We are a university research group studying how people who have lost a hand use touch that is fed back to their nerves. We need a motorised, sensing left prosthetic hand with its forearm socket, to build and use in our own experiments.

1. Twenty hands a year, each for a different volunteer. Parts and making together should stay under EUR 8,000 a hand.
2. Power grip 35 N, lateral (key) grip 7 N. A grip must stay closed with the power off.
3. The thumb, index or middle fingertip carries 0.15 kg, the ring or little fingertip 0.075 kg. A typical object is a mandarin 60 mm across.
4. Thumb, index and middle finger close separately. The thumb also swings from beside the palm to face the fingers. Fingers must wrap uneven objects. Open to closed takes 2 s at most.
5. Each digit reports its own grip force, also while a grip is held without power.
6. One push on the hand stops all motors until it is released. A closed digit can be opened by hand with 20 N at its tip, powered or not.
7. At most 240 mm from the heel of the palm to the longest fingertip, 120 mm across the palm without the thumb, and 60 mm thick.
8. Hand and socket together weigh no more than 720 g.
9. Supply is 9 V from the bench, 10.8 W at most. The host computer speaks RS-232.
10. Our reference stump is round: 49 mm across near its end, 79 mm across 130 mm further up. The socket stays on by itself, leaves 30 x 12 mm of skin near the elbow free for electrodes, and lets the hand come off while it is worn.
11. Use is indoors and dry.
12. Our workshop has mills, lathes, a sheet-metal corner, welding and several kinds of 3D printer. Local firms cast, mould, grind, harden, coat, cut gears, wind springs and assemble circuit boards.

# The design

**What 7 N at the thumb asks of a motor**

Each digit has two joints 40 mm apart, and its pad lies 40 mm beyond the second. With the outer joint straight, the pad is 80 mm from the knuckle. The key grip needs 7 x 80 = 560 N mm there, plus up to 37 N mm against the spring that opens the digit. A pull at 7 mm radius must therefore reach 597 / 7 = 85 N. This sizes the drives. The 0.15 kg payload asks only 1.5 N.

**Motors in the palm, cords in the fingers**

A gearmotor of this strength is 13 mm thick and 48 mm long, so it doesn't fit in a 40 mm phalanx. A plain four-bar linkage from the palm would fit, but it ties both joints to one motion, and the finger couldn't wrap an uneven object. A cord can: it makes a turn round a free pulley at each joint, and when the first phalanx is stopped the second goes on closing.

The pulleys carry the cord at 7 and 3 mm radius. Their ratio, 0.43, lies below the pad's 40 : 80 = 0.5, so a pinch doesn't curl the fingertip but presses the outer joint straight, onto its stop. The cord is 0.5 mm braided HMPE of about 450 N.

Closing both joints by 90 degrees takes 15.7 mm of cord. A capstan of 3.25 mm radius winds that in 277 degrees. The thumb's 352:1 gearmotor gives 0.42 N m at peak, and about 0.67 of it gets through clutch, idlers and sheath: 0.42 x 0.67 / 0.00325 = 87 N. A 3.4 mm capstan would be quicker but would fall below 85 N. Index and middle finger have no sheath, so a 300:1 gearmotor of 0.36 N m is enough: 0.36 x 0.8 / 0.00325 = 89 N.

**Four drives for five digits**

Drive brackets 15.6 mm wide stand at 16 mm pitch. A fifth drive would run into the gearmotor that swings the thumb. Ring and little finger therefore share a drive, which also saves a motor and a clutch. The drive pulls a slider with a pulley, and one cord runs round it to both fingers, so either goes on when the other is blocked. The price is force: 82 N at peak is 41 N a finger, or about 3 N at each pad.

**Holding without current, yielding to a hand**

A self-locking worm passes on less than half of its torque. The thumb's cord would then get under 65 N, and the key grip fails. Each drive has a two-way roller clutch instead. Rollers of 2 mm wedge at 7 degrees between a cam and a fixed ring, which holds from a friction of tan 3.5 degrees = 0.06. Prongs on the motor's shaft push the rollers free before they turn the cam. Ring and cam are hardened 100Cr6, ground after hardening, because the wedge angle depends on hundredths of a millimetre.

A locked finger must still open by hand. The capstan is free on its shaft, and a disc spring of 440 N clamps it. With two friction faces of about 2.5 mm mean radius and a friction of 0.2, it slips near 0.45 N m. That is 138 N of cord, above the motor's peak and below the half of its strength that the cord keeps at a knot. At the pad it is 138 x 7 / 80 = 12 N, and about 15 N through the thumb's sheath.

**A thumb that swings without pulling its own cord**

The thumb's carrier turns between two ball bearings, driven by a 12 mm gearmotor of 0.2 N m at 16 rpm, so 90 degrees take about 1 s. Its worst load is a straight thumb with 0.15 kg on the pad, 100 mm from the swing axis: 0.15 N m, and about 0.02 N m for the thumb itself. A fifth roller clutch holds the grips. The carrier is clamped on the clutch's cam and slips at 0.6 N m when the thumb is knocked.

A cord laid across the swing axis would bend the thumb whenever it swung. It enters along that axis instead, through a hollow trunnion, from a sheath with 13 mm bends. The sheath costs a sixth of the pull, hence the thumb's higher gear ratio.

**Feeling a grip when the motor is off**

Motor current says nothing once the clutch holds. A pressure pad on the skin feels only what touches it. The cord's end carries the force in both cases, so it ends in a bead behind a small 7075 load cell in each fingertip. The cell's bridge spans 6 mm, is 1.05 mm thick and 4.5 mm wide, less a 1 mm hole. At 89 N the moment is 89 x 6 / 8 = 67 N mm and the stress about 104 MPa. An amplifier sits beside it, so that only a strong signal travels down the finger.

**Joints and springs**

Each joint is a 3 mm blade in a 9.2 mm fork, with a bronze bush on a 3 mm stainless pin. A 7 N side push at 80 mm bends the blade beside its 4 mm bush hole with about 90 MPa. Torsion springs open the joints. The knuckle's gives 17 N mm when open, against about 11 N mm from the digit's weight with the palm down.

**A thin palm on a ribbed plate**

Drives lie in one layer on the frame and the controller lies behind it. From rubber palm pad to back cover this makes 51 mm. Three finger cords pull up to 259 N some 24 mm above the frame's floor, about 6 N m. The 3 mm floor therefore has ribs of 2.4 x 9 mm. Near the knuckles, where two ribs run on, they alone would carry it at about 98 MPa, which 7075-T6 stands easily.

**Wrist and socket**

Every stump differs, so the socket is printed in PA12 to its wearer, with a 2.5 mm wall. Two ears close in behind the elbow's knobs and keep it on. The brim and the electrode window are rolled outward, so no edge meets the skin. The hand's 20 mm spigot sits in a ring on the socket. Two set screws in a groove release it from outside.

**Making twenty hands**

Beyond their roots all five digits are alike, which turns 20 hands into 100 or more of each digit part. Within EUR 8,000 a hand, that repays good fixtures but no casting die. Phalanges start as turned 16 mm bar and are milled, with inside corners a cutter can reach. Pulleys, bushes and arbors are turned and parted in one chucking. Covers are printed in translucent resin, and tip bones and clamps in nylon. Only the silicone fingertips need a mould. Gearmotors, bearings, rollers, disc springs and the stop switch are bought.

**Wires, assembly and service**

Sensor leads run over the back of the joints, where a loop behind each finger's knuckle takes up the travel. Supply and RS-232 cables are clamped beside the wrist. A latching switch in the hand's edge cuts the motors' rail through a transistor.

Drives, fingers, equaliser and thumb go on the open frame. Each drive's cord is threaded from its fingertip or slider, knotted in its loose capstan and wound taut before the slip nut is set. Wrist, controller and covers follow. Later, a key through a hole in the palm frees and holds the limit collar while the motor winds up what the cord has crept.

**Check against the brief**

- Cost: not costed. Parts and making have to be added up against the EUR 8,000 before release. Like digits, the shared drive, brushed gearmotors and printed covers serve it.
- Key grip 7 N: narrowly missed, by estimate. The sum gives 7.1 N at peak, with almost nothing in hand for friction in the thumb's joints. At a friction of 0.1 the knuckle's pin alone takes 0.1 x 87 x 1.5 = 13 N mm, which brings the grip just under 7 N. The thumb's capstan must therefore shrink to about 3 mm radius, which gives about 7.5 N and still closes in 1.9 s.
- Power grip 35 N: to be tested. The four fingers give an estimated 33 N before the thumb's share.
- Holding without power: to be tested. Release is the risk, as the motor frees a loaded clutch only up to a friction of about 0.12.
- Payloads: met with the outer joint straight, where rated pad forces are 3.3 N or more, and 1.3 N for ring and little finger. Fully curled, these two give only about 0.6 N rated, so 0.075 kg then draws on the motor's peak. Swinging the loaded thumb is to be tested: it takes 0.17 of the 0.2 N m rated, before the clutch's losses.
- Separate closing, thumb swing and wrapping: met.
- Closing time: met. The thumb is slowest, at 26 rpm: 277 / (6 x 26) = 1.8 s.
- Force from each digit: met for thumb, index and middle finger, missed for the other two. Each has a cell, but both read one cord. Before release these two fingers need strain gauges on both links, to read the load of the grip itself. How to tell it from the cord's pull has to be worked out, and it costs more amplifier channels and leads.
- Stop: met.
- Opening by hand: met, about 15 N.
- Size: met, 217 mm long, 107 mm wide with the stop button, 51 mm thick.
- Mass: missed, an estimated 814 g, of which the socket is 112 g. Metal links and five clutches cost this. At least 814 - 720 = 94 g must come out of frame, brackets, links and socket before release. Where they can be pocketed, thinned or made of something lighter has to be worked out against their loads, and may cost stiffness at the knuckles.
- Supply: not shown. With every motor stalled, 4 x 0.24 + 0.11 + 0.12 = 1.19 A, or 10.7 W, but current limits that sit 1% high would pass 10.8 W. Their spread has to be worked out, and the limits lowered or the motors' total current capped to suit. RS-232 is on the controller.
- Stump, electrodes and removal: met, with 49 mm inside the socket near the stump's end, 79 mm 130 mm further up, and about 39 x 15 mm clear inside the window's rolled edge; comfort and hold on the arm are to be tested.
- Indoor use: met. No joint is sealed.

The model doesn't yet have the changes needed before release: its thumb's capstan still has 3.25 mm radius, its ring and little finger still lack the strain gauges, and its frame, brackets, links and socket still have their full mass.

Two more trade-offs remain. The knuckles lift by up to an estimated 0.9 mm at peak grip, and no joint has an angle sensor, so finger posture can be inferred from the motors only while nothing blocks a joint.

design.py (build123d, millimetres) builds the pieces and their assembly, and ends with product, the parts list, where each made piece names the folder of its shop programs. Its other words: bodies: what moves as one, the first standing still; joins: how the copies of a body hold; joints: a tree, each at 0 in the pose drawn; stops: copies that meet at the end of a range; couples: gears, screws, belts and cables; springs: their two ends; cables: drawn only; order: each copy with the way it comes from, and how far; show: about six seconds of the product at work; stands: false if it is held, hung or bolted down; mounted: what a wall, door or bench holds; yearly: how many are made in a year; spec: the ratings, loads, sizes and flows of such a product; drives: what moves each axis; tools: tool points with their payload; harnesses: wires and cables with their ends, holds and runs, cut to length. Part 1 of 3:

FILE: design.py
"""Tendon-driven sensory prosthetic left hand on its forearm socket: five motors, eleven joints."""
import functools
import math

from build123d import *


# Hand frame: X from the wrist to the fingertips, Y toward the thumb, Z out of the palm; knuckle axes at Z = 0.
# A digit's pieces have their origin on the joint, X along the digit, Y along the pin, Z toward the pad.
X, Y, Z = Vector(1, 0, 0), Vector(0, 1, 0), Vector(0, 0, 1)
CUT = Mode.SUBTRACT

# ---- Skeleton and pose
KNUCKLES = {"index": (118, 23, 2), "middle": (121, 1, -2), "ring": (117, -21, -10), "little": (109, -43, -12)}  # x, y, splay
FLEXED = {"index": 50, "middle": 64, "ring": 0, "little": 0, "thumb": 12}
CURL = 18
CURLED = {n: CURL if flexed else 0 for n, flexed in FLEXED.items()}
OPPOSED = 87
TRAVEL = 90                      # of every joint
PROXIMAL_L = 40
THUMB_AT, THUMB_SLANT, THUMB_REACH = (55, 35, -1), -30, 20
WRIST_AT, WRIST_TILT = (-12, -12, -19), 22
HAND_HEIGHT, HAND_ROLL, HAND_PITCH = 75.8, 25, 22

# ---- Fits and threads
PRESS, BOND, RUN, LEAD_IN = 0.02, 0.02, 0.03, 0.3
PITCH = {1.6: 0.35, 2: 0.4, 3: 0.5}
CLEAR = {1.6: 1.8, 2: 2.2, 3: 3.4}
SUNK = 2.24                      # ISO 10642 head, in diameters

# ---- Finger joint
FINGER_D, FINGER_W, FORK_W = 16, 14.4, 9.2
BLADE_Y, BLADE_R = (-0.7, 2.3), 4
PIN_D, PIN_SEAT_D, PIN_SEAT_DEPTH = 3, 5, 0.9
BUSH_D, BUSH_STEP_D, BUSH_L = 4, 5.2, FORK_W - 0.1
ROPE_D, ROPE_Y, STOP_D = 0.5, 3.45, 2  # braided HMPE of about 450 N, which runs on sheaves of 11 diameters or more
KNUCKLE_ARM, OUTER_ARM, IDLER_ARM = 7, 3, 3  # radii to the rope's centre; 3 : 7 lies under the pad's 40 : 78, so a pinch doesn't curl
KNUCKLE_RIM, OUTER_RIM, IDLER_RIM, KEEPER_GAP = 7.8, 4.8, 3.5, 0.15  # each rim runs past a wall or pin that a slack rope can't pass
PULLEY_W, PULLEY_BORE, IDLER_PIN_D, IDLER_BORE = 2.1, BUSH_D + 0.1, 2, 2.1
SPRING_Y, ARBOR_Y, ARBOR_L = -4.2, -2.65, 3.7
KNUCKLE_SPRING = dict(wire=0.7, r=6.6, turns=4, pitch=0.72, back=12, front=16, preload=75, arbor=11.2)  # 17 to 37 N mm: it holds the digit open with the palm down
OUTER_SPRING = dict(wire=0.7, r=4.5, turns=4, pitch=0.72, back=12, front=12, preload=22, arbor=7.5)  # 7 to 36 N mm
SLIT_W, SLIT_L, SLIT_FLOOR = 1.5, 13, -3.6

# ---- Phalanges
FORK_END, BALL_R, FORK_FLOOR, HEEL = -8.5, 6.5, 12, 5
FORK_MOUTH, DISTAL_MOUTH = -7.2, -4.4  # where the cheeks' lead-in begins
NOTCH_R, INSIDE_R = 3.4, 1.6
KEEPER_AT, KEEPER_PIN = (8.8, -2), (2, 5)  # DIN 1471: the crests of its grooves rise to 2.15 at the outer end and grip the cheek
CORE_BORE, CORE_END = 7, 28
WAY_D, LEG_D = 2.2, 2
ROPE_WAYS, ROPE_WAYS_MEET = [(ROPE_Y, 5.3), (ROPE_Y, 4.3)], (19, 20)  # drilled from both ends, as the rope falls toward the outer pulley
LEAD_WAY, LEG_WAY = (1.4, -5.3), (-1.3, -5.97)  # y, z of the drillings
LEAD_SLOT_W, LEAD_SLOT_L = 3.2, 4
CHEEK_R, DISTAL_FLOOR, DISTAL_L, COLLAR_HOLE = 4.8, 9, 12.5, 1.5
SPIGOT_D, SPIGOT_END, DISTAL_BORE_Z = 11, 18, 0.5
OUTER_LEG_D, OUTER_LEG_WAY, LEG_DEPTH = 1.5, (-1.3, -4.13), 4.5
CELL_X, CELL_Z, CELL_L, CELL_W, CELL_T = 16.5, 1.5, 6, 8, 4.5
CELL_WINDOW, CELL_WINDOW_X, CELL_HOLES = (6, 2.5), 3.7, (3, 1)
GAUGES = [(-3.45, 0, 0), (0, 1.65, 90)]  # y, z, turn: one on the post takes out temperature, one at mid-bridge measures 10 microstrain a newton
BONE_D, BONE_TAPER, BONE_END, BONE_NOSE = 13.2, 25, 45, (4.1, 4.3, 2.4)  # nose: z, half width, half height
BARBS_X, BARB_H, BARB_L = (15.5, 21), 0.6, 3  # they hold the silicone tip
TROUGH_X, TROUGH_W, TROUGH_FLOOR = (19, 43.4), 6.4, 4.2
AMPLIFIER, AMPLIFIER_X = (15.5, 5.5, 0.8), 27.5
TIP_ROWS = [(DISTAL_L, 0, 0, 7.8, 8.2), (20, 0.1, 2, 7.9, 8.3), (27, 0.7, 8, 8, 8.3), (34, 2.3, 17, 8.2, 8.3), (41, 4.8, 21, 8.2, 8), (47, 7.2, 22, 7.9, 7.4),
            (51, 8.8, 22, 6.8, 6.3), (53.8, 9.9, 22, 4.9, 4.5), (55.3, 10.5, 22, 2.7, 2.4), (55.8, 10.7, 22, 0.8, 0.7)]  # x, z, tilt, half width, half height
NAIL_AT, NAIL_TILT, NAIL, NAIL_R = (47, 0, -0.1), 25, (18, 10, 1.5), 9  # nail: length, width, corners
TIP_STRETCH = 0.1

# ---- Knuckle
SHOULDER, LEDGE_X, LEDGE_T, LEDGE_R = -8.7, -5, 2.5, 1.1
KNUCKLE_BACK, KNUCKLE_TOP, FOOT_BACK, FOOT_TOP = -13.5, 9, -21, -11.5
FOOT_SCREWS, FOOT_DOWEL, DOWEL_D = [(-17.5, -4.8), (-17.5, 4.8)], (-18.5, 0), 2
GROOVE_W, GROOVE_Y, GROOVE = 3, 0.8, [(-7.2, -6.2), (-11.5, -18)]  # centre line of the lead's groove: x, z
FAIRLEAD_D, FAIRLEAD_Z, BELL_R, BELL_L = 3, 6.6, 3, 2.2  # the bell mouth bends the rope no tighter than an idler

# ---- Palm
SEAM, PALM_FACE, BACK_FACE, WALL, PALM_BEVEL = -17, 12, -38, 1.8, 3.5
PLAN = [(0, -34), (10, -54), (98, -54), (106.5, -26), (112, 1), (108, 33), (84, 30), (46, 51.5), (32, 30), (18, 33), (0, 12)]
CROWN = [(22, -27), (26, -42), (58, -42), (62, -24), (64, -4), (62, 13), (56, 14), (47, 16), (39, 15), (30, 15), (22, 6)]
PLAN_BLEND = [5, 5, 2, 8, 8, 2, 5, 3, 3, 5, 5]
CORNER_OF_FRONT = range(2, 7)
LIP_H, LIP_T, PRINT_GAP = 1.2, 0.8, 0.2
SCALLOP_W, SCALLOP_END = 8, -17
FLUTE, FLUTE_DEPTH = (26, 5.8), 0.6  # half length and half width of the hollow behind each knuckle
FACET = Plane((30, -47.5, -33), z_dir=(-0.05, -0.65, -0.76))  # the flat on the heel of the back cover, on the little finger's side
LOBE_X, LOBE_BACK, DOME_SIDE = (28, 88), -28, (15, 17.5, 21.3)  # the thumb's lobe is a flat step beside the dome: its flank's centre y and half axes
PRY_NOTCH = (17, 22, 1.5)        # in the seam: from, to, height
RIBS, RIB_W = [(108.2, 13.6, 0, 3), (107, -8.5, -6, 4.5), (102.2, -29.5, -11, 4.5)], 2.4  # behind the strips between the knuckles: x, y, turn, length
THUMB_SLOT = (9, -8.5, -11.3)    # half width, inner wall, floor
THUMB_SLOT_LEAN = 13             # of its front edge: the cover goes on past the strung thumb
TONGUE_Y = (8.2, 9.7)
SWITCH_AT, SWITCH_D = (86, -54, 0), 14
SWITCH_BODY, SWITCH_STEM, SWITCH_PINS, SWITCH_TRAVEL = (5.8, 7), (2.8, 10), (4.5, 2, 3.5), 2  # width, top; rows, pitch, length
BEZEL_FLOOR = -1.6               # takes the button's push at the end of its travel
COVER_SCREWS, BOSS_D, BOSS_SEAT = [(4.8, -30.5), (17.5, 24.5), (91, -10)], 6.4, 3
BACK_SCREWS, BACK_SEAT, HEAD_HOLE = [(92, 24.5), (84, -48.6)], 5, 4.2  # sunk in the back of the hand, behind index and little finger
PAD_AT, PAD, PAD_R = (53, -14), (72, 60, 1), 12
FRAME_T, FRAME_INSET, FRAME_R = 3, 2.8, 2.5
FRAME_BACK = SEAM - FRAME_T
FRAME_RIBS = [[(39.5, -35), (87.5, -35)], [(39.5, -3), (91, -3), (99, -8.2), (103, -8.2)], [(21.5, 14.4), (87, 14.4), (95, 13), (105, 13)]]  # beside the motors and on between the knuckles
FRAME_RIB_W, FRAME_RIB_H, FRAME_RIB_BEND = 2.4, 9, 6  # they take the tendons' 6 N m
FRAME_WINDOWS = [(57, 5, 29, 10), (57, -11.5, 29, 10), (57, -26.5, 29, 10), (47.5, -43, 10, 9)]  # x, y, length, width
LEAD_WINDOWS = [(15.2, 16.6, 8, 5.2), (46, 24.5, 14, 6.5), (92, 5, 5.2, 9), (70, -47, 7, 5.2)]
MOTOR_LEAD_WINDOW, MOTOR_LEAD_WINDOWS_Y = (5.2, 8.5), (5, -11, -27, -41)

# ---- Flexion drive (origin on the axis at the bracket's rear face)
DRIVE_X, DRIVE_H = 16, 8
DRIVE_Y = {"index": 5, "middle": -11, "ring": -27, "thumb": -43}
BRACKET_L, BRACKET_W, BRACKET_TOP = 19, 15.6, 7.5
CAPSTAN_ARM, PAIR_ARM = 3.25, 3.5  # to the rope's centre; the equaliser needs a longer stroke, as its ropes run aslant
ROPE_RESERVE = 2.7               # stroke beyond a shut digit: 1.6 for the rope's stretch at peak pull, the rest for its creep
CAPSTAN_TURN, DEAD_TURNS = (TRAVEL * (KNUCKLE_ARM + OUTER_ARM) + math.degrees(ROPE_RESERVE)) / CAPSTAN_ARM, 3
DRUM_ARM = {n: PAIR_ARM if n == "ring" else CAPSTAN_ARM for n in DRIVE_Y}
DRUM_ROOM_D, DRUM_ROOM_L, DRUM_ENDS, DRUM_BORE = 8.8, 4.2, (0.5, 3.2), 3.5
BEARING, BEARING_X = (4, 10, 3), (4.2, 8.2)
JOURNAL_X = BEARING_X[0] + 0.4   # the journal ends inside the bearing, so that the capstan always bears on the inner ring
CLUTCH_X, RING_D, RING_BORE, RING_L = 11.2, 13, 10, 8.5
RING_OUTSIDE = RING_D + 0.04     # s6 in its H7 seat: this fit holds the grip
REGISTER_D = RING_OUTSIDE + RUN
ROPE_H, ROPE_SIDE = 6, 3         # the ropes' height in the palm, and their place beside the drive's axis
ROPE_Z = ROPE_H - SEAM - DRIVE_H
DRUM_X, ROPE_SLOT, ROPE_HOLE = 2.5, 2, 1.5
IDLER_AT, IDLER_ROOM_D = (DRUM_X + IDLER_ARM, ROPE_SIDE, ROPE_Z - IDLER_ARM), 2 * (IDLER_RIM + KEEPER_GAP)
IDLER_LUG, IDLER_FLOOR = (0, 10, -3, 5.2, 17), ROPE_SIDE - PULLEY_W / 2 - 0.1  # lug: x0, x1, y0, y1, top
FLANGE_LUG_X, FLANGE_TOP, FLANGE_T, FLANGE_RECESS, EAR_R = 14.5, 10.7, 3, 0.8, 2.4
FLANGE_SCREWS, BRACKET_SCREWS = [(-5.2, 8.2), (5.2, 8.2)], [(7.7, -5.8), (7.7, 5.8)]
MOTOR_D, MOTOR_L, MOTOR_PILOT, MOTOR_SCREWS, SHAFT_D, SHAFT_FLAT = 13, 48, 5, [(0, -4.6), (0, 4.6)], 3, 1
ENCODER_L = 4
ROLLER_D, ROLLER_L, ROLLER_SPREAD, WEDGE = 2, 3, 36, 7  # it holds from a friction of 0.06, under full load 0.07; its traction oil gives 0.10
CAM_X, CAM_HALF, CAM_CREST, CAM_FLAT = (12.2, 15.4), 2.55, 2.5, 1.2
PRONG_IN, DRIVER_X, CLUTCH_D = 2.8, (12.4, 15.5, 19.4), 9.6
CRADLE_R, CRADLE_GAP, CRADLE_LEAN = 1.5, 0.1, 20  # a prong pushes its roller along the ring, and by this angle away from it
HUB_X, HUB_D, COLLAR_D, MAGNET = (-3.7, -0.3), 7, 11, (2, 1)
HUB_MIDDLE, KEY_HOLE = sum(HUB_X) / 2, 2.2  # a key through the palm frees the collar and holds it, while the motor winds up what the rope has crept
KNOT_D, KNOT_SLIT, KNOT_SLIT_D = 2.4, 0.6, 7  # the rope's knot lies in the hub, under the collar, and a sawn slit leads to the drum
KNOT_SLIT_AT = (-0.6, 6, -KNOT_SLIT / 2)
# Slip coupling: the nut sets it to 0.45 N m, or 140 N of pull. That is over the motor's peak and a third of the rope's strength; 15 N on a pad open the digit.
LINING_T, PLATE_D, PLATE_T, PLATE_PLAY, SLIP_NUT = 0.5, 8, 1.2, 0.2, (3, 5.5, 1.5)  # nut: thread, across flats, height
DISC_SPRING = dict(bore=3.2, outer=7, t=0.6, fitted=0.64)  # DIN 6796 for M3: 0.72 high when free, 440 N as fitted
LINING_X, PLATE_X = HUB_X[0] - LINING_T, HUB_X[0] - LINING_T - PLATE_T
NUT_X, CAM_END, CAM_THREAD_END, CAM_STEP, CAM_FLATS_END = PLATE_X - DISC_SPRING["fitted"], -8.1, -5.8, -4.9, -3.5
HALL_Y, HALL_TRIP, LIMIT_LEAD = 4, 48, 2  # a magnet trips its switch so far from straight down, and so long before the stroke ends
MAGNET_TURNS = (LIMIT_LEAD - HALL_TRIP, round(HALL_TRIP + CAPSTAN_TURN - LIMIT_LEAD - 360))  # open: south pole out; shut: north pole out
CLUTCH_SPRING = dict(wire=0.2, outer=1.4, active_coils=6, free_length=3.4)
STRIP, SMALL_BOARD_T = [(10.4, -46), (12, -49.5), (15.8, -49.5), (15.8, 13.2), (20, 13.2), (20, 20), (10.4, 20)], 0.8

# ---- Equaliser of ring and little finger (origin at the rear end of the channel, on its floor)
GUIDE_X, GUIDE_W, GUIDE_FLOOR, GUIDE_TOP, GUIDE_BACK = 52.2, 15.6, -2.3, 4, -9
WEB_Y, WEB_T, GUIDE_BOSS_D = 5, 2.4, 5.4
SLIDER_L, SLIDER_W, SLIDER_NECK, SLIDER_FOOT, SLIDER_TOP, POST_L, POST_TOP = 15, 12, 6, 1.6, 4.85, 2.5, 7.8
SLIDER_PIN_X, SLIDER_KEEPER = 11.5, (6.5, 9)
STROKE, SPARE_STROKE = 21, 1     # with the fingers open the slider stands this far from its front stop
GUIDE_SCREWS = [(-4.5, WEB_Y), (STROKE + SLIDER_L + 1.9, WEB_Y)]
SADDLE = (-2, 5, 4, 7, 10)       # it holds the thumb's sheath: x0, x1, y0, y1, top

# ---- Thumb opposition (origin on the swing axis, X along it)
HUB_HALF, YOKE_IN, YOKE_OUT, YOKE_R, YOKE_FLOOR = 8, 8.3, 12.3, 7.7, -10.8
THUMB_BEARING, THUMB_BEARING_X, THUMB_LANDS = (3, 8, 3), 9.1, (7, 8.8)
SWING_X = THUMB_BEARING_X - BEARING_X[1]  # front bearing, clutch and flange lie as in a flexion drive that starts here
YOKE_END, SWING_FLANGE_T, SWING_FLANGE_LOW, SWING_FLANGE_SCREWS = SWING_X + BRACKET_L, 2.5, 12.5, [(-4.5, -10), (4.5, -10)]
THUMB_MOTOR_D, THUMB_MOTOR_L, THUMB_MOTOR_X = 12, 36, YOKE_END + SWING_FLANGE_T
YOKE_SCREWS = [(-5, 0), (15, 0)]
SWING_AXIS, CARRIER_FLAT = (-THUMB_REACH, ROPE_Y), 3  # in the carrier: axis, idler and knuckle pulley lie in one plane
CARRIER_IDLER, CHANNEL, CHANNEL_W = (IDLER_ARM - THUMB_REACH, ROPE_Y, -1.5), [(-17, 1.6), (-8, 4.6)], 3
JAW_Z, JAW_TOP, JAW_SLITS, JAW_SCREW = 3.5, 3.4, (1, 2), (-3.8, 5.75)  # the carrier's clamp, set to slip at 0.6 N m when the thumb is knocked aside
CAM_SEAT_L, CARRIER_MAGNETS = 5.8, (-4, 4)
CARRIER_GROOVE, CARRIER_GROOVE_W, CARRIER_GROOVE_DEPTH = [(-7.5, 0.2), (-23, 11)], 2.5, 2.2  # for the sensor's lead
THUMB_BOARD, THUMB_BOARD_AT, THUMB_HALL_Y = (13, 18), (-6.5, -14), 1.1  # each switch lies so far past the end of its magnet's way
SHEATH_D, SHEATH_R, SHEATH_SEAT, TRUNNION_END = 1.6, 13, 4.5, -17  # in its bends the rope presses the acetal liner with 17 MPa at most
SHEATH_Z = (7, 8.8, 9.3, 9.3, 5.5, 2.7, 0.6, -0.6)  # over the other tendons, then down through the cover and round to the trunnion

# ---- Controller and cables
BOARD_X, BOARD_Y, BOARD_T, SPACER_H = (30, 67), (-48, 21), 1, 2.5
BOARD_SCREWS = [(33, -25), (33, 18), (56, -45), (56, 18)]
MOTOR_PLUG_X, MOTOR_PLUG_Y = 63.3, {"index": 4, "middle": -11, "ring": -27, "thumb": -42, "opposition": 15.5}
SENSOR_PLUG_X, SENSOR_PLUG_Y, STOP_PLUG_Y = 56.5, {"index": 11, "middle": -3, "ring": -19, "little": -30}, -38
SENSOR_PLUGS = {"index": "J8", "middle": "J9", "ring": "J10", "little": "J11", "thumb": "J15"}
THUMB_PLUG_X, THUMB_PLUG_Y = {"limits": 41, "sensor": 48.5}, 17.3
LIMIT_PADS, THUMB_PADS, AMPLIFIER_PADS = (15.2, 16.6), (0, -12), (1.1, 2.7)
CABLE_CLAMP_X, CABLE_CLAMP_L, CABLE_CLAMP_Y, CABLE_CLAMP_H = 14, 6, (-48, -29.5), 5.8
CABLES_Y, CABLES_D, CABLE_CLAMP_SCREWS = (-36.7, -45), (4.6, 3.2), (-32.2, -41.2)
LEAD_CLAMP_X, LEAD_CLAMP, LEAD_CLAMP_Y, LEAD_D = 75, (5.6, 3), (-38, 24), 1.3
CABLE_SQUEEZE, LEAD_SQUEEZE = 0.5, 0.3
LEADS_Y, LEAD_CLAMP_SCREWS = {"index": 20, "middle": -3, "ring": -19, "little": -34}, (-27, 10)

# ---- Wrist and socket (origin on the socket's end face, Z toward the elbow)
WRIST_D, WRIST_T, NECK_D, NECK_L, WRIST_SPIGOT, WRIST_BORE, WRIST_PCD = 42, 6, 25, 39, (20, 5), (13, 10), 33
WRIST_HUB_D, WRIST_GROOVE, WRIST_LOCKS, WRIST_HEAD_SEAT = 24, (17, 3.1), (0, 90), (6, 3.2)  # two set screws in a groove: the hand turns or comes off while worn
WRIST_FACE, TANG_X, TANG_END_W, TANG_T = 2.4, (10, 29.6), 10, 7.5  # the tang lies on the frame's back and tapers between these places
WRIST_SCREWS, TANG_SCREWS = ([(x, WRIST_AT[1] + side * y) for side in (-1, 1)] for x, y in ((6.3, 7.5), (27, 2.5)))  # two rows
WRIST_PAD = (7, 22, 2)           # on the frame, for the first row's threads
WRIST_INSERT = (3, 4, 6)
SOCKET_ROWS = [(0, 26, 26), (40, 27, 27), (80, 30, 30), (125, 37, 37), (170, 42, 42), (195, 40, 42), (218, 33, 41)]  # along, half depth, half width
SOCKET_WALL, SOCKET_END = 2.5, 9
BRIM, BRIM_R = [(50, 168), (33, 168), (29, 216), (-10, 216), (-17, 166), (-50, 171)], 12  # y, z: two ears close in behind the elbow's knobs
ELECTRODE_WINDOW = (12, 172, 44, 18)  # y, z, length, width
BEAD_R, BEAD_OUT, BEAD_STRETCH = 2.5, 1.9, 16  # brim and window are rolled outward, so that no edge meets the skin
FRUIT_AT, FRUIT = (116.1, 30.6, 68.7), (62, 50)


def sin(angle):
    return math.sin(math.radians(angle))


def cos(angle):
    return math.cos(math.radians(angle))


def sleeve(bore, d, z0, z1, c=0.15):
    """Half section of a bush with chamfered ends."""
    return [(bore / 2, z0), (d / 2 - c, z0), (d / 2, z0 + c), (d / 2, z1 - c), (d / 2 - c, z1), (bore / 2, z1)]


def sheave(arm, rim, bore):
    """Half section of a pulley whose groove takes two turns of rope."""
    root, half, groove = arm - ROPE_D / 2, PULLEY_W / 2, 0.55
    return [(bore / 2, -half), (rim, -half), (rim, -groove), (root, -groove), (root, groove), (rim, groove), (rim, half), (bore / 2, half)]


def drum(arm):
    """Half section of a capstan."""
    bore, hub, root, rim, (a, b) = DRUM_BORE / 2, (HUB_D - RUN) / 2, arm - ROPE_D / 2, DRUM_ROOM_D / 2 - KEEPER_GAP, DRUM_ENDS
    return [(bore, HUB_X[0]), (hub, HUB_X[0]), (hub, HUB_X[1]), (rim, HUB_X[1]), (rim, a), (root, a), (root, b), (rim, b), (rim, 3.9), (2.8, 3.9), (2.8, DRUM_ROOM_L), (bore, DRUM_ROOM_L)]


# ---- Half sections of the turned pieces: radius, place along the axis
PIN_R, PIN_HEAD, PIN_CLIP = (PIN_D - RUN) / 2, PIN_SEAT_DEPTH - FINGER_W / 2, FINGER_W / 2 + 0.05
PIVOT_PIN = [(0, PIN_HEAD - 0.8), (2.1, PIN_HEAD - 0.8), (2.1, PIN_HEAD), (PIN_R, PIN_HEAD), (PIN_R, PIN_CLIP), (0.95, PIN_CLIP), (0.95, PIN_CLIP + 0.55),
             (PIN_R, PIN_CLIP + 0.55), (PIN_R, PIN_CLIP + 1), (PIN_R - LEAD_IN, PIN_CLIP + 1.3), (0, PIN_CLIP + 1.3)]  # groove for DIN 6799 1.9
IDLER_PIN = [(0, -5), (0.8, -5), (1 + PRESS / 2, -4.6), (1 + PRESS / 2, 1.15), (1.75, 1.15), (1.75, 1.95), (0, 1.95)]
BUSH_R, BUSH_END = (BUSH_D + PRESS) / 2, BUSH_L / 2
BUSH = [(PIN_D / 2, -BUSH_END), (BUSH_STEP_D / 2 - LEAD_IN, -BUSH_END), (BUSH_STEP_D / 2, LEAD_IN - BUSH_END), (BUSH_STEP_D / 2, BLADE_Y[0]), (BUSH_R, BLADE_Y[0]),
        (BUSH_R, BUSH_END - LEAD_IN), (BUSH_R - LEAD_IN, BUSH_END), (PIN_D / 2, BUSH_END)]  # pressed in until its step meets the blade
KNUCKLE_PULLEY, OUTER_PULLEY = sheave(KNUCKLE_ARM, KNUCKLE_RIM, PULLEY_BORE), sheave(OUTER_ARM, OUTER_RIM, PULLEY_BORE)
IDLER = sheave(IDLER_ARM, IDLER_RIM, IDLER_BORE)
KNUCKLE_ARBOR, OUTER_ARBOR = (sleeve(BUSH_STEP_D + 0.1, spring["arbor"], -ARBOR_L / 2, ARBOR_L / 2) for spring in (KNUCKLE_SPRING, OUTER_SPRING))
EYE_R = (FAIRLEAD_D + PRESS) / 2
FAIRLEAD = [(0.5, -3), (EYE_R - 0.2, -3), (EYE_R, -2.7), (EYE_R, 0), (2.2, 0), (2.2, 0.8), (0.5, 0.8)]
FERRULE = [(0.5, -3), (EYE_R - 0.2, -3), (EYE_R, -2.7), (EYE_R, 0), (2.2, 0), (2.2, 5), (0.85, 5), (0.85, 0.5), (0.5, 0.5)]
TRUNNION_HEAD = -THUMB_BEARING_X - THUMB_BEARING[2]
TRUNNION = [(0.85, TRUNNION_END), (2.3, TRUNNION_END), (2.3, TRUNNION_HEAD), (1.502, TRUNNION_HEAD), (1.502, -8.8), (1.49, -8.4), (1.49, -5.4), (1.3, -5.1), (0.5, -5.1),
            (0.5, TRUNNION_END + SHEATH_SEAT), (0.85, TRUNNION_END + SHEATH_SEAT)]
BEARING_SPACER = sleeve(BEARING[0] + 0.1, 5.8, BEARING_X[0] + BEARING[2], BEARING_X[1])  # between the inner rings: neither press nor disc spring loads the balls
LINING = [(DRUM_BORE / 2 + 0.05, LINING_X), (HUB_D / 2 - 0.05, LINING_X), (HUB_D / 2 - 0.05, HUB_X[0]), (DRUM_BORE / 2 + 0.05, HUB_X[0])]
LIMIT_COLLAR = sleeve(HUB_D, COLLAR_D, *HUB_X)
BEZEL = [(0, -3.6), (SWITCH_D / 2, -3.6), (SWITCH_D / 2, 0), (8.5, 0), (8.5, 1.4), (8, 1.9), (6.4, 1.9), (6.4, BEZEL_FLOOR), (0, BEZEL_FLOOR)]
BUTTON = [(0, BEZEL_FLOOR + SWITCH_TRAVEL), (6.1, BEZEL_FLOOR + SWITCH_TRAVEL), (6.1, 2), (5.7, 2.4), (0, 2.4)]
SWITCH_SEAT, STEM_HOLE = BEZEL_FLOOR - SWITCH_BODY[1], 4
CLUTCH_RING = sleeve(RING_BORE, RING_OUTSIDE, CLUTCH_X, CLUTCH_X + RING_L, LEAD_IN)
JOURNAL_R, DRUM_SEAT_R = (BEARING[0] + 0.004) / 2, (DRUM_BORE - 0.02) / 2  # k5 under the bearings
CAM_HEAD = [(JOURNAL_R, CLUTCH_X), (2.8, CLUTCH_X), (2.8, CLUTCH_X + 0.2), (CLUTCH_D / 2, CLUTCH_X + 0.2), (CLUTCH_D / 2, CAM_X[1]), (0, CAM_X[1])]
STUD_R, CLAMPED_R, CLAMPED_X = SLIP_NUT[0] / 2, (BEARING[0] - 0.01) / 2, (JAW_Z - SWING_X, YOKE_IN - SWING_X)
CLUTCH_CAM = [(0, CAM_END), (STUD_R - LEAD_IN, CAM_END), (STUD_R, CAM_END + LEAD_IN), (STUD_R, CAM_STEP - 0.1), (DRUM_SEAT_R, CAM_STEP), (DRUM_SEAT_R, JOURNAL_X), (JOURNAL_R, JOURNAL_X), *CAM_HEAD]
SWING_CAM = [(0, CLAMPED_X[0]), (CLAMPED_R - LEAD_IN, CLAMPED_X[0]), (CLAMPED_R, CLAMPED_X[0] + LEAD_IN), (CLAMPED_R, CLAMPED_X[1]), (JOURNAL_R, CLAMPED_X[1]), *CAM_HEAD]
CLUTCH_DRIVER = sleeve(SHAFT_D, CLUTCH_D, DRIVER_X[0], DRIVER_X[2], LEAD_IN)
SPIGOT_R, SPIGOT_TOP, LOCK_Z = (WRIST_SPIGOT[0] - 0.05) / 2, WRIST_SPIGOT[1], -WRIST_T / 2
LOCK_GROOVE = (LOCK_Z - WRIST_GROOVE[1] / 2, LOCK_Z + WRIST_GROOVE[1] / 2)
WRIST = [(0, -WRIST_T), (SPIGOT_R, -WRIST_T), (SPIGOT_R, LOCK_GROOVE[0]), *[(WRIST_GROOVE[0] / 2, z) for z in LOCK_GROOVE],
         (SPIGOT_R, LOCK_GROOVE[1]), (SPIGOT_R, SPIGOT_TOP - 0.8), (SPIGOT_R - 0.8, SPIGOT_TOP), (0, SPIGOT_TOP)]
WRIST_RING = [(WRIST_SPIGOT[0] / 2, -WRIST_T), (WRIST_D / 2 - 0.5, -WRIST_T), (WRIST_D / 2, 0.5 - WRIST_T), (WRIST_D / 2, 0), (WRIST_HUB_D / 2, 0), (WRIST_HUB_D / 2, SPIGOT_TOP - 0.5),
              (WRIST_HUB_D / 2 - 0.5, SPIGOT_TOP), (WRIST_SPIGOT[0] / 2, SPIGOT_TOP)]

# ---- Roller clutch: each roller wedges between the ring and a ramp of its own
ROLLER_R = (RING_BORE - ROLLER_D) / 2
ROLLER_AT = (ROLLER_R * sin(ROLLER_SPREAD), ROLLER_R * cos(ROLLER_SPREAD))
RAMP, RAMP_H = ROLLER_SPREAD - WEDGE, ROLLER_R * cos(WEDGE) - ROLLER_D / 2
CLUTCH_SPRING_L = 2 * ROLLER_AT[0] - ROLLER_D
CRADLE_OFF, PUSH = CRADLE_R - ROLLER_D / 2 - CRADLE_GAP, ROLLER_SPREAD - CRADLE_LEAN
CRADLE_AT = (ROLLER_AT[0] - CRADLE_OFF * cos(PUSH), ROLLER_AT[1] + CRADLE_OFF * sin(PUSH))


def cam_outline(stock=0.0):
    h = RAMP_H + stock
    side, crest = (CAM_HALF, (h - CAM_HALF * sin(RAMP)) / cos(RAMP)), ((h - CAM_CREST * cos(RAMP)) / sin(RAMP), CAM_CREST)
    half = [side, crest, (-crest[0], crest[1]), (-side[0], side[1])]
    return half + [(-u, -v) for u, v in half]


# ---- Places in the hand frame
DIGITS, FINGERS, DRIVES = list(FLEXED), list(KNUCKLES), list(DRIVE_Y)
YOKE = Pos(THUMB_AT) * Rot(0, 0, THUMB_SLANT)
BASE = {n: Pos(x, y, 0) * Rot(0, 0, splay) for n, (x, y, splay) in KNUCKLES.items()}
BASE["thumb"] = YOKE * Rot(OPPOSED, 0, 0) * Plane((0, THUMB_REACH, -ROPE_Y), x_dir=Y, z_dir=X).location
PROXIMAL = {n: BASE[n] * Rot(0, -FLEXED[n], 0) for n in DIGITS}
OUTER = {n: PROXIMAL[n] * Pos(PROXIMAL_L, 0, 0) for n in DIGITS}
DISTAL = {n: OUTER[n] * Rot(0, -CURLED[n], 0) for n in DIGITS}
DRIVE = {n: Pos(DRIVE_X, y, SEAM + DRIVE_H) for n, y in DRIVE_Y.items()}
WOUND = {n: (FLEXED[n] * KNUCKLE_ARM + CURLED[n] * OUTER_ARM) / CAPSTAN_ARM for n in DRIVES}
ROTOR = {n: DRIVE[n] * Rot(-WOUND[n], 0, 0) for n in DRIVES}
GUIDE = Pos(GUIDE_X, DRIVE_Y["ring"] + ROPE_SIDE, 0)
SLIDER = GUIDE * Pos(STROKE - SPARE_STROKE, 0, 0)
FOREARM = Pos(WRIST_AT) * Rot(0, -90 - WRIST_TILT, 0)
BOARD = Pos(0, 0, FRAME_BACK - SPACER_H) * Rot(180, 0, 0)
MOTOR_X = BRACKET_L + FLANGE_T
MOTOR_LEAD_X = MOTOR_X + MOTOR_L - ENCODER_L / 2
HAND = Pos(0, 0, HAND_HEIGHT) * Rot(0, -HAND_ROLL, 0) * Plane((0, 0, 0), x_dir=-Y, z_dir=-X).location * Rot(0, 0, HAND_PITCH)


def on_frame(place, points):
    """Plan positions of a sub-assembly's holes."""
    return [tuple((place * Pos(x, y, 0)).position)[:2] for x, y in points]


KNUCKLE_HOLES = [p for n in FINGERS for p in on_frame(BASE[n], FOOT_SCREWS)]
DOWEL_HOLES = [p for n in FINGERS for p in on_frame(BASE[n], [FOOT_DOWEL])]
BRACKET_HOLES = [p for n in DRIVES for p in on_frame(DRIVE[n], BRACKET_SCREWS)] + on_frame(YOKE, YOKE_SCREWS)
CABLE_CLAMP_HOLES = [(CABLE_CLAMP_X, y) for y in CABLE_CLAMP_SCREWS]
LEAD_CLAMP_HOLES = [(LEAD_CLAMP_X, y) for y in LEAD_CLAMP_SCREWS]
FRAME_THREADS = on_frame(GUIDE, GUIDE_SCREWS) + BOARD_SCREWS + CABLE_CLAMP_HOLES + LEAD_CLAMP_HOLES + TANG_SCREWS + BACK_SCREWS
WINDOWS = FRAME_WINDOWS + LEAD_WINDOWS + [(DRIVE_X + MOTOR_LEAD_X, y, *MOTOR_LEAD_WINDOW) for y in MOTOR_LEAD_WINDOWS_Y]
WRIST_BOLTS = [(WRIST_PCD / 2 * cos(a), WRIST_PCD / 2 * sin(a)) for a in (45, 135, 225, 315)]


def sheath_way():
    """Points and headings of the thumb's sheath: a left bend from the ferrule, a straight, and a right bend into the trunnion."""
    start, end = DRIVE["thumb"] * Pos(MOTOR_X + FERRULE[5][1], ROPE_SIDE, ROPE_Z), YOKE * Pos(TRUNNION_END, 0, 0)
    first, second = (Vector(on_frame(place, [(0, y)])[0]) for place, y in ((start, SHEATH_R), (end, -SHEATH_R)))
    between = second - first
    straight = math.degrees(math.atan2(between.Y, between.X) + math.asin(2 * SHEATH_R / between.length))
    left = [(first + Vector(sin(a), -cos(a)) * SHEATH_R, a) for a in (straight * k / 3 for k in (1, 2, 3))]
    right = [(second - Vector(sin(a), -cos(a)) * SHEATH_R, a) for a in (straight + (THUMB_SLANT - straight) * k / 4 for k in range(4))]
    plan = [*left, ((left[-1][0] + right[0][0] * 2) / 3, straight), *right]
    return [(start.position, 0), *[(p + Z * z, a) for (p, a), z in zip(plan, SHEATH_Z)], (end.position, THUMB_SLANT)]


SHEATH = sheath_way()
IN_SADDLE, SHEATH_EXIT = (Pos(SHEATH[k][0]) * Rot(0, 0, SHEATH[k][1]) for k in (3, 6))


# ---- Features
def facing(at, way):
    """A place at a point, its Z along a direction."""
    return Plane(Vector(at), z_dir=way).location


def block(x0, x1, y0, y1, z0, z1, mode=Mode.ADD):
    with Locations((x0, y0, z0)):
        Box(x1 - x0, y1 - y0, z1 - z0, align=Align.MIN, mode=mode)


def rod(d, at, way, length, mode=Mode.ADD):
    with Locations(facing(at, way)):
        Cylinder(d / 2, length, align=(Align.CENTER, Align.CENTER, Align.MIN), mode=mode)


def hole(d, at, way, depth, mouth=0):
    """A hole from a face; mouth is the diameter of its 90 degree countersink."""
    rod(d, at, way, depth, CUT)
    if mouth:
        with Locations(facing(at, way)):
            Cone(mouth / 2, d / 2, (mouth - d) / 2, align=(Align.CENTER, Align.CENTER, Align.MIN), mode=CUT)


def tapped(d, at, way, depth):
    """A blind thread with its drilling three pitches deeper."""
    hole(d, at, way, depth)
    hole(d - PITCH[d], at, way, depth + 3 * PITCH[d])


def turned(section, axis=Axis.Z):
    with BuildSketch(Plane.XZ) as half:
        Polygon(*(section if axis == Axis.Z else [(a, r) for r, a in reversed(section)]), align=None)
    revolve(half.sketch, axis)


def across(sketch, y0, y1, mode=Mode.ADD):
    """A side view (x, z) drawn out along the pin."""
    extrude(Plane.XZ.offset(-y0) * sketch, y1 - y0, dir=Y, mode=mode)


def corners(sketch, *points):
    return [sketch.vertices().sort_by_distance((*p, 0))[0] for p in points]


def round_piece(section, axis=Axis.Z):
    with BuildPart() as piece:
        turned(section, axis)
    return piece.part


# ---- Digits
def blade_view(pin, root):
    with BuildSketch() as view:
        with BuildLine():
            Polyline((pin, BLADE_R), (root, BLADE_R), (root, -BLADE_R), (pin, -BLADE_R))
            ThreePointArc((pin, -BLADE_R), (pin + BLADE_R, 0), (pin, BLADE_R))
        make_face()
    return view.sketch


def slit_z(spring):
    return -spring["r"] - spring["wire"] / 2 + SLIT_W / 2


def blade(pin, root, spring):
    """The inner half of a joint: the blade with its bush seat, and the slit in which the spring's leg rests."""
    across(blade_view(pin, root), *BLADE_Y)
    hole(BUSH_D, (pin, BLADE_Y[0], 0), Y, FORK_W, BUSH_D + 2 * LEAD_IN)
    with BuildSketch() as slit:
        SlotCenterPoint(((pin - SLIT_L + SLIT_W / 2 + root) / 2, slit_z(spring)), (root, slit_z(spring)), SLIT_W)
    across(slit.sketch, -FINGER_D / 2, SLIT_FLOOR, CUT)


def ledges():
    """Both stops of a knuckle: a ledge under each cheek, with room between them for pulley and spring."""
    inner = FORK_W / 2 + 0.1
    with BuildSketch(mode=Mode.PRIVATE) as plan:
        with Locations((SHOULDER, 0)):
            Rectangle(LEDGE_X - SHOULDER, FINGER_W, align=(Align.MIN, Align.CENTER))
        for y0, y1 in ((-inner, BLADE_Y[0]), (BLADE_Y[1], inner)):
            with Locations((SHOULDER, y0)):
                RectangleRounded(-SHOULDER, y1 - y0, LEDGE_R, align=Align.MIN, mode=CUT)
    extrude(plan.sketch, LEDGE_T, dir=Z)


def fork(mouth, floor):
    """The gap between two cheeks, with a lead-in for the bush."""
    half = [(floor, FORK_W / 2), (mouth, FORK_W / 2), (mouth - 2, FORK_W / 2 + 2)]
    with BuildSketch(mode=Mode.PRIVATE) as gap:
        Polygon(*half, *[(x, -y) for x, y in reversed(half)], align=None)
    extrude(gap.sketch, FINGER_D, both=True, mode=CUT)


def notch_view():
    """The quarter of the knuckle fork in which the stop ledge travels."""
    with BuildSketch() as view:
        with Locations((LEDGE_T, 0)):
            Rectangle(FINGER_D, FINGER_D, align=(Align.MAX, Align.MIN))
        Circle(NOTCH_R, mode=CUT)
        fillet(corners(view, (-NOTCH_R, 0), (LEDGE_T, NOTCH_R)), INSIDE_R)
    return view.sketch


def make_proximal_phalanx():
    r, shoulder = FINGER_D / 2, PROXIMAL_L - HEEL
    with BuildPart() as piece:
        rod(FINGER_D, (FORK_END, 0, 0), X, shoulder - FORK_END)
        fillet(piece.edges().filter_by(GeomType.CIRCLE).sort_by(Axis.X)[0], BALL_R)
        block(-FINGER_D, PROXIMAL_L, -FINGER_W / 2, FINGER_W / 2, -FINGER_D, FINGER_D, Mode.INTERSECT)
        fork(FORK_MOUTH, FORK_FLOOR)
        across(notch_view(), -r, r, CUT)
        with BuildSketch(mode=Mode.PRIVATE) as mitre:  # the outer joint's flexion stop
            Polygon((PROXIMAL_L, 0), (PROXIMAL_L, FINGER_D), (PROXIMAL_L - FINGER_D, FINGER_D), align=None)
        across(mitre.sketch, -r, r, CUT)
        hole(PIN_D, (0, PIN_HEAD, 0), Y, FINGER_W, PIN_D + 2 * LEAD_IN)
        hole(PIN_SEAT_D, (0, -FINGER_W / 2, 0), Y, PIN_SEAT_DEPTH)
        hole(CORE_BORE, (FORK_FLOOR, 0, 0), X, CORE_END - FORK_FLOOR)
        hole(WAY_D, (FORK_FLOOR, *ROPE_WAYS[0]), X, ROPE_WAYS_MEET[1] - FORK_FLOOR)
        hole(WAY_D, (shoulder, *ROPE_WAYS[1]), -X, shoulder - ROPE_WAYS_MEET[0])
        hole(WAY_D, (FORK_FLOOR, *LEAD_WAY), X, PROXIMAL_L)
        hole(LEG_D, (FORK_FLOOR, *LEG_WAY), X, LEG_DEPTH, LEG_D + 2 * LEAD_IN)
        hole(KEEPER_PIN[0], (KEEPER_AT[0], 0, KEEPER_AT[1]), Y, r)
        with BuildSketch(Plane.YZ.offset(shoulder)):
            SlotCenterPoint((LEAD_WAY[0], -r), (LEAD_WAY[0], -BLADE_R - 0.1 - LEAD_SLOT_W / 2), LEAD_SLOT_W)
        extrude(amount=-LEAD_SLOT_L, mode=CUT)
        blade(PROXIMAL_L, shoulder, OUTER_SPRING)
    return piece.part


def cheek_view():
    """Side view of the distal core: a square heel stops extension, a mitre stops flexion."""
    r = FINGER_D / 2 + 1
    with BuildSketch() as view:
        Polygon((-HEEL, -r), (SPIGOT_END, -r), (SPIGOT_END, r), (r, r), (CHEEK_R, CHEEK_R), (-CHEEK_R, CHEEK_R), (-CHEEK_R, -1), (-HEEL, -3), align=None)
        fillet(corners(view, (-CHEEK_R, CHEEK_R)), CHEEK_R)
        fillet(corners(view, (CHEEK_R, CHEEK_R), (-CHEEK_R, -1)), INSIDE_R)
    return view.sketch


def make_distal_core():
    r = FINGER_D / 2
    with BuildPart() as piece:
        rod(FINGER_D, (-HEEL, 0, 0), X, HEEL + DISTAL_L)
        rod(SPIGOT_D, (0, 0, 0), X, SPIGOT_END)
        chamfer(piece.edges().sort_by(Axis.X)[-1], LEAD_IN)
        across(cheek_view(), -FINGER_W / 2, FINGER_W / 2, Mode.INTERSECT)
        fork(DISTAL_MOUTH, DISTAL_FLOOR)
        hole(PIN_D, (0, PIN_HEAD, 0), Y, FINGER_W, PIN_D + 2 * LEAD_IN)
        hole(PIN_SEAT_D, (0, -FINGER_W / 2, 0), Y, PIN_SEAT_DEPTH)
        hole(CORE_BORE, (DISTAL_FLOOR, 0, DISTAL_BORE_Z), X, SPIGOT_END)
        hole(OUTER_LEG_D, (DISTAL_FLOOR, *OUTER_LEG_WAY), X, DISTAL_L - DISTAL_FLOOR, OUTER_LEG_D + 2 * LEAD_IN)
        hole(COLLAR_HOLE, ((DISTAL_FLOOR + DISTAL_L) / 2, LEAD_WAY[0], -r), Z, r)
        block(CELL_X, SPIGOT_END, -r, r, CELL_Z - CELL_T / 2 - 0.05, CELL_Z + CELL_T / 2 + 0.05, CUT)
    return piece.part


def make_load_cell():
    """The tendon's bead pulls on a bridge that carries the gauges."""
    with BuildPart() as piece:
        with BuildSketch():
            Rectangle(CELL_L, CELL_W, align=(Align.MIN, Align.CENTER))
            with Locations((CELL_WINDOW_X, 0)):
                SlotOverall(*CELL_WINDOW, rotation=90, mode=CUT)
        extrude(amount=CELL_T / 2, both=True)
        hole(CELL_HOLES[0], (0, 0, 0), X, CELL_WINDOW_X)
        hole(CELL_HOLES[1], (0, 0, 0), X, CELL_L)
    return piece.part


def bone_body(less=0.0):
    (z, w, h), r = BONE_NOSE, BONE_D / 2 - less
    with BuildPart() as body:
        with BuildSketch(Plane.YZ.offset(BONE_TAPER)):
            Circle(r)
        with BuildSketch(Plane.YZ.offset(BONE_END)):
            with Locations((0, z)):
                Ellipse(w - less, h - less)
        loft()
        extrude(body.faces().sort_by(Axis.X)[0], BONE_TAPER - DISTAL_L)
        for x in BARBS_X:
            turned([(0, x), (r + BARB_H, x), (r + BARB_H, x + 0.8), (r - 0.1, x + BARB_L), (0, x + BARB_L)], Axis.X)
    return body.part


def make_tip_bone():
    with BuildPart() as piece:
        add(bone_body())
        hole(SPIGOT_D + PRINT_GAP, (DISTAL_L, 0, 0), X, BONE_TAPER - DISTAL_L + 0.5)
        block(*TROUGH_X, -TROUGH_W / 2, TROUGH_W / 2, -BONE_D, TROUGH_FLOOR, CUT)
    return piece.part


@functools.cache
def tip_body():
    with BuildPart() as nail:
        with BuildSketch():
            RectangleRounded(*NAIL)
        extrude(amount=3, both=True)
        rod(2 * NAIL_R, (-NAIL[0], 0, NAIL_R), X, 2 * NAIL[0], CUT)
    with BuildPart() as body:
        for x, z, tilt, w, h in TIP_ROWS:
            with BuildSketch(Plane((x, 0, z), x_dir=Y, z_dir=(cos(tilt), 0, sin(tilt)))):
                with BuildLine():
                    Spline([(w * sin(a), h * cos(a)) for a in range(15, -345, -30)], periodic=True)
                make_face()
        loft()
        add(Pos(NAIL_AT) * Rot(0, -NAIL_TILT, 0) * nail.part, mode=CUT)
    return body.part


def make_fingertip():
    with BuildPart() as piece:
        add(tip_body())
        add(bone_body(TIP_STRETCH), mode=CUT)
    return piece.part


def make_knuckle():
    half = FINGER_W / 2
    (x0, z0), (x1, z1) = GROOVE
    with BuildPart() as piece:
        block(KNUCKLE_BACK, SHOULDER, -half, half, SEAM, KNUCKLE_TOP)
        block(FOOT_BACK, SHOULDER, -half, half, SEAM, FOOT_TOP)
        ledges()
        hole(GROOVE_W, (x0, GROOVE_Y, z0), (x1 - x0, 0, z1 - z0), math.dist(*GROOVE))
        with BuildSketch(mode=Mode.PRIVATE) as groove:
            Polygon((x0, z0), (x1, z1), (x0, z1), align=None)
        across(groove.sketch, GROOVE_Y - GROOVE_W / 2, GROOVE_Y + GROOVE_W / 2, CUT)
        blade(0, SHOULDER, KNUCKLE_SPRING)
        hole(FAIRLEAD_D, (SHOULDER, ROPE_Y, FAIRLEAD_Z), -X, SHOULDER - KNUCKLE_BACK)
        for x, y in FOOT_SCREWS:
            hole(2, (x, y, SEAM), Z, -SEAM)
        hole(DOWEL_D, (*FOOT_DOWEL, SEAM), Z, -SEAM, DOWEL_D + 2 * LEAD_IN)
    return piece.part


def spring_path(spring, flexed):
    """Centre line of a return spring: leg, coils, leg. Closing the joint winds it up."""
    turns = spring["turns"] + flexed / 360
    coils = Plane((0, SPRING_Y, 0), x_dir=-Z, z_dir=Y) * Edge.make_helix(spring["pitch"], spring["pitch"] * turns, spring["r"], lefthand=True)
    return [Edge.make_line(coils @ 0 - X * spring["back"], coils @ 0), coils, Edge.make_line(coils @ 1, coils @ 1 + Vector(cos(flexed), 0, sin(flexed)) * spring["front"])]


def make_return_spring(spring, flexed=0):
    with BuildPart() as piece:
        path = Wire(spring_path(spring, flexed))
        with BuildSketch(Plane(path @ 0, z_dir=X)):
            Circle(spring["wire"] / 2)
        sweep(path=path)
    return piece.part


def make_outer_spring():
    return make_return_spring(OUTER_SPRING)


def make_curled_outer_spring():
    return make_return_spring(OUTER_SPRING, CURL)


def make_knuckle_spring():
    return make_return_spring(KNUCKLE_SPRING)


def make_index_spring():
    return make_return_spring(KNUCKLE_SPRING, FLEXED["index"])


def make_middle_spring():
    return make_return_spring(KNUCKLE_SPRING, FLEXED["middle"])


def make_thumb_spring():
    return make_return_spring(KNUCKLE_SPRING, FLEXED["thumb"])


def make_pivot_pin():
    return round_piece(PIVOT_PIN)


def make_bush():
    return round_piece(BUSH)


def make_knuckle_pulley():
    return round_piece(KNUCKLE_PULLEY)


def make_outer_pulley():
    return round_piece(OUTER_PULLEY)

def make_knuckle_arbor():
    return round_piece(KNUCKLE_ARBOR)


def make_outer_arbor():
    return round_piece(OUTER_ARBOR)


def make_idler():
    return round_piece(IDLER)


def make_idler_pin():
    return round_piece(IDLER_PIN)


def make_fairlead():
    bore, top = FAIRLEAD[-1]
    with BuildPart() as piece:
        turned(FAIRLEAD)
        with BuildSketch(Plane.XZ):
            with Locations((0, top - BELL_L)):
                Rectangle(bore + BELL_R, BELL_L, align=Align.MIN)
            with Locations((bore + BELL_R, top - BELL_L)):
                Circle(BELL_R, mode=CUT)
        revolve(axis=Axis.Z, mode=CUT)
    return piece.part


def make_ferrule():
    return round_piece(FERRULE)


# ---- Flexion drives
def make_drive_bracket():
    half = BRACKET_W / 2
    with BuildPart() as piece:
        block(0, BRACKET_L, -half, half, -DRIVE_H, BRACKET_TOP)
        block(FLANGE_LUG_X, BRACKET_L, -half, half, 0, FLANGE_TOP)
        block(*IDLER_LUG[:4], 0, IDLER_LUG[4])
        hole(DRUM_ROOM_D, (0, 0, 0), X, DRUM_ROOM_L)
        hole(BEARING[1] + BOND, (CLUTCH_X, 0, 0), -X, CLUTCH_X - DRUM_ROOM_L, BEARING[1] + 2 * LEAD_IN)
        hole(RING_D, (BRACKET_L, 0, 0), -X, BRACKET_L - CLUTCH_X, RING_D + 2 * LEAD_IN)
        with BuildSketch(Plane.YZ):  # the rope is threaded from behind, through a slot narrower than the idler
            SlotCenterPoint((ROPE_SIDE, ROPE_Z / 2), (ROPE_SIDE, ROPE_Z), ROPE_SLOT)
        extrude(amount=DRUM_ENDS[1], mode=CUT)
        hole(ROPE_HOLE, (0, ROPE_SIDE, ROPE_Z), X, IDLER_LUG[1])
        hole(IDLER_ROOM_D, (IDLER_AT[0], IDLER_FLOOR, IDLER_AT[2]), Y, half)
        hole(IDLER_PIN_D, IDLER_AT, -Y, half)
        for y, z in FLANGE_SCREWS:
            tapped(2, (BRACKET_L, y, z), -X, BRACKET_L - FLANGE_LUG_X)
        for x, y in BRACKET_SCREWS:
            tapped(2, (x, y, -DRIVE_H), Z, 4)
    return piece.part


def flange_view():
    with BuildSketch() as view:
        with Locations((0, -DRIVE_H + PRINT_GAP)):
            Rectangle(BRACKET_W, DRIVE_H + FLANGE_TOP - PRINT_GAP, align=(Align.CENTER, Align.MIN))
        with Locations((BRACKET_W / 2, 0)):
            Rectangle(BRACKET_W / 2 - ROPE_SIDE + EAR_R, ROPE_Z + EAR_R, align=(Align.MAX, Align.MIN))
        fillet(view.vertices(), 2.2)
    return view.sketch


def motor_plate(view, thickness, screws):
    """It registers on the clutch ring and centres the gearhead."""
    extrude(Plane.YZ * view, thickness)
    hole(REGISTER_D, (0, 0, 0), X, FLANGE_RECESS)
    hole(MOTOR_PILOT, (0, 0, 0), X, thickness)
    for y, z in MOTOR_SCREWS:
        hole(CLEAR[1.6], (FLANGE_RECESS, y, z), X, thickness, SUNK * 1.6)
    for y, z in screws:
        hole(CLEAR[2], (0, y, z), X, thickness)


def make_motor_flange():
    with BuildPart() as piece:
        motor_plate(flange_view(), FLANGE_T, FLANGE_SCREWS)
        hole(FAIRLEAD_D, (0, ROPE_SIDE, ROPE_Z), X, FLANGE_T)
    return piece.part


def make_bearing_spacer():
    return round_piece(BEARING_SPACER, Axis.X)


def make_clutch_ring():
    return round_piece(CLUTCH_RING, Axis.X)


def ramps():
    with BuildSketch(mode=Mode.PRIVATE) as waste:
        Circle(CLUTCH_D)
        Polygon(*cam_outline(), align=None, mode=CUT)
    extrude(Plane.YZ.offset(CAM_X[0]) * waste.sketch, CLUTCH_D, dir=X, mode=CUT)


def make_clutch_cam():
    with BuildPart() as piece:
        turned(CLUTCH_CAM, Axis.X)
        ramps()
        with Locations(Rot(0, 0, 0), Rot(180, 0, 0)):
            block(CAM_END, CAM_FLATS_END, -2, 2, CAM_FLAT, 3, CUT)
    return piece.part


def make_clutch_driver():
    """Two prongs first push the wedged rollers free, then turn the cam by its sides."""
    r = CLUTCH_D
    with BuildPart() as piece:
        turned(CLUTCH_DRIVER, Axis.X)
        block(*DRIVER_X[:2], -PRONG_IN, PRONG_IN, -r, r, CUT)
        with BuildSketch(Plane.YZ.offset(DRIVER_X[1])):
            with GridLocations(2 * CRADLE_AT[0], 2 * CRADLE_AT[1], 2, 2):
                Circle(CRADLE_R)
        extrude(amount=-r, mode=CUT)
        hole(2, (sum(DRIVER_X[1:]) / 2, 0, 0), Z, r)
    return piece.part


def make_clutch_spring():
    with BuildPart() as piece:
        rod(CLUTCH_SPRING["outer"], (0, 0, 0), Z, CLUTCH_SPRING_L)
        hole(CLUTCH_SPRING["outer"] - 2 * CLUTCH_SPRING["wire"], (0, 0, 0), Z, CLUTCH_SPRING_L)
    return piece.part


def make_capstan(arm=CAPSTAN_ARM):
    """It turns freely on the cam's shaft until the slip coupling's nut is drawn up."""
    with BuildPart() as piece:
        turned(drum(arm), Axis.X)
        hole(KNOT_D, (HUB_MIDDLE, 0, 0), Y, HUB_D)
        hole(KNOT_SLIT_D, KNOT_SLIT_AT, Z, KNOT_SLIT)
    return piece.part


def make_pair_capstan():
    return make_capstan(PAIR_ARM)


def make_limit_collar():
    """With the digit open, its set screw faces the key hole in the palm. Taking up rope turns the knot away from the screw."""
    with BuildPart() as piece:
        turned(LIMIT_COLLAR, Axis.X)
        hole(2, (HUB_MIDDLE, 0, 0), Z, COLLAR_D)
        with Locations(*[Rot(turn, 0, 0) for turn in MAGNET_TURNS]):
            hole(MAGNET[0] + 0.05, (HUB_MIDDLE, 0, -COLLAR_D / 2), Z, MAGNET[1] + 0.1)
    return piece.part


def make_friction_washer():
    return round_piece(LINING, Axis.X)


def make_pressure_plate():
    with BuildPart() as piece:
        with BuildSketch() as flats:
            Circle((DRUM_BORE + PLATE_PLAY) / 2)
            Rectangle(2 * CAM_FLAT + PLATE_PLAY, HUB_D, mode=Mode.INTERSECT)
        rod(PLATE_D, (0, 0, 0), Z, PLATE_T)
        extrude(flats.sketch, PLATE_T, mode=CUT)
    return piece.part


def make_equaliser_guide():
    (rear, _), (front, _) = GUIDE_SCREWS
    end, room, neck = front + 3, SLIDER_W / 2 + PRINT_GAP, SLIDER_NECK / 2 + 0.5
    with BuildPart() as piece:
        block(GUIDE_BACK, end, -GUIDE_W / 2, GUIDE_W / 2, GUIDE_FLOOR, 0)
        block(-2, STROKE + SLIDER_L - 0.5, -GUIDE_W / 2, GUIDE_W / 2, 0, GUIDE_TOP)
        for x0, x1 in ((GUIDE_BACK, rear - 1.25), (rear + 1.25, front)):  # the web stands between two motors
            block(x0, x1, WEB_Y - WEB_T / 2, WEB_Y + WEB_T / 2, SEAM, 0)
        rod(GUIDE_BOSS_D, (front, WEB_Y, SEAM), Z, -SEAM)
        block(*SADDLE[:4], GUIDE_TOP, SADDLE[4])
        with BuildSketch(Plane(GUIDE.inverse() * IN_SADDLE * Plane.YZ.location)):
            SlotCenterPoint((0, SHEATH_D), (0, 0), SHEATH_D + PRINT_GAP)
        extrude(amount=GUIDE_W, both=True, mode=CUT)
        block(0, end, -room, room, 0, SLIDER_FOOT + PRINT_GAP, CUT)
        block(0, end, -neck, neck, 0, GUIDE_TOP, CUT)
        for x, y in GUIDE_SCREWS:
            hole(2.4, (x, y, 0), -Z, -SEAM)
    return piece.part


def make_equaliser_slider():
    with BuildPart() as piece:
        block(0, SLIDER_L, -SLIDER_W / 2, SLIDER_W / 2, 0.1, SLIDER_FOOT)
        block(0, SLIDER_L, -SLIDER_NECK / 2, SLIDER_NECK / 2, SLIDER_FOOT, SLIDER_TOP)
        block(0, POST_L, -SLIDER_NECK / 2, SLIDER_NECK / 2, SLIDER_FOOT, POST_TOP)
        block(*SLIDER_KEEPER, -SLIDER_NECK / 2, SLIDER_NECK / 2, SLIDER_FOOT, POST_TOP)
        hole(IDLER_ROOM_D, (SLIDER_PIN_X, 0, SLIDER_TOP), Z, POST_TOP)
        hole(IDLER_PIN_D, (SLIDER_PIN_X, 0, SLIDER_TOP), -Z, SLIDER_TOP)
        hole(1, (0, 0, ROPE_H), X, POST_L)
    return piece.part


# ---- Thumb opposition
def yoke_view(low):
    with BuildSketch() as view:
        Circle(YOKE_R)
        Rectangle(2 * YOKE_R, low, align=(Align.CENTER, Align.MAX))
    return view.sketch
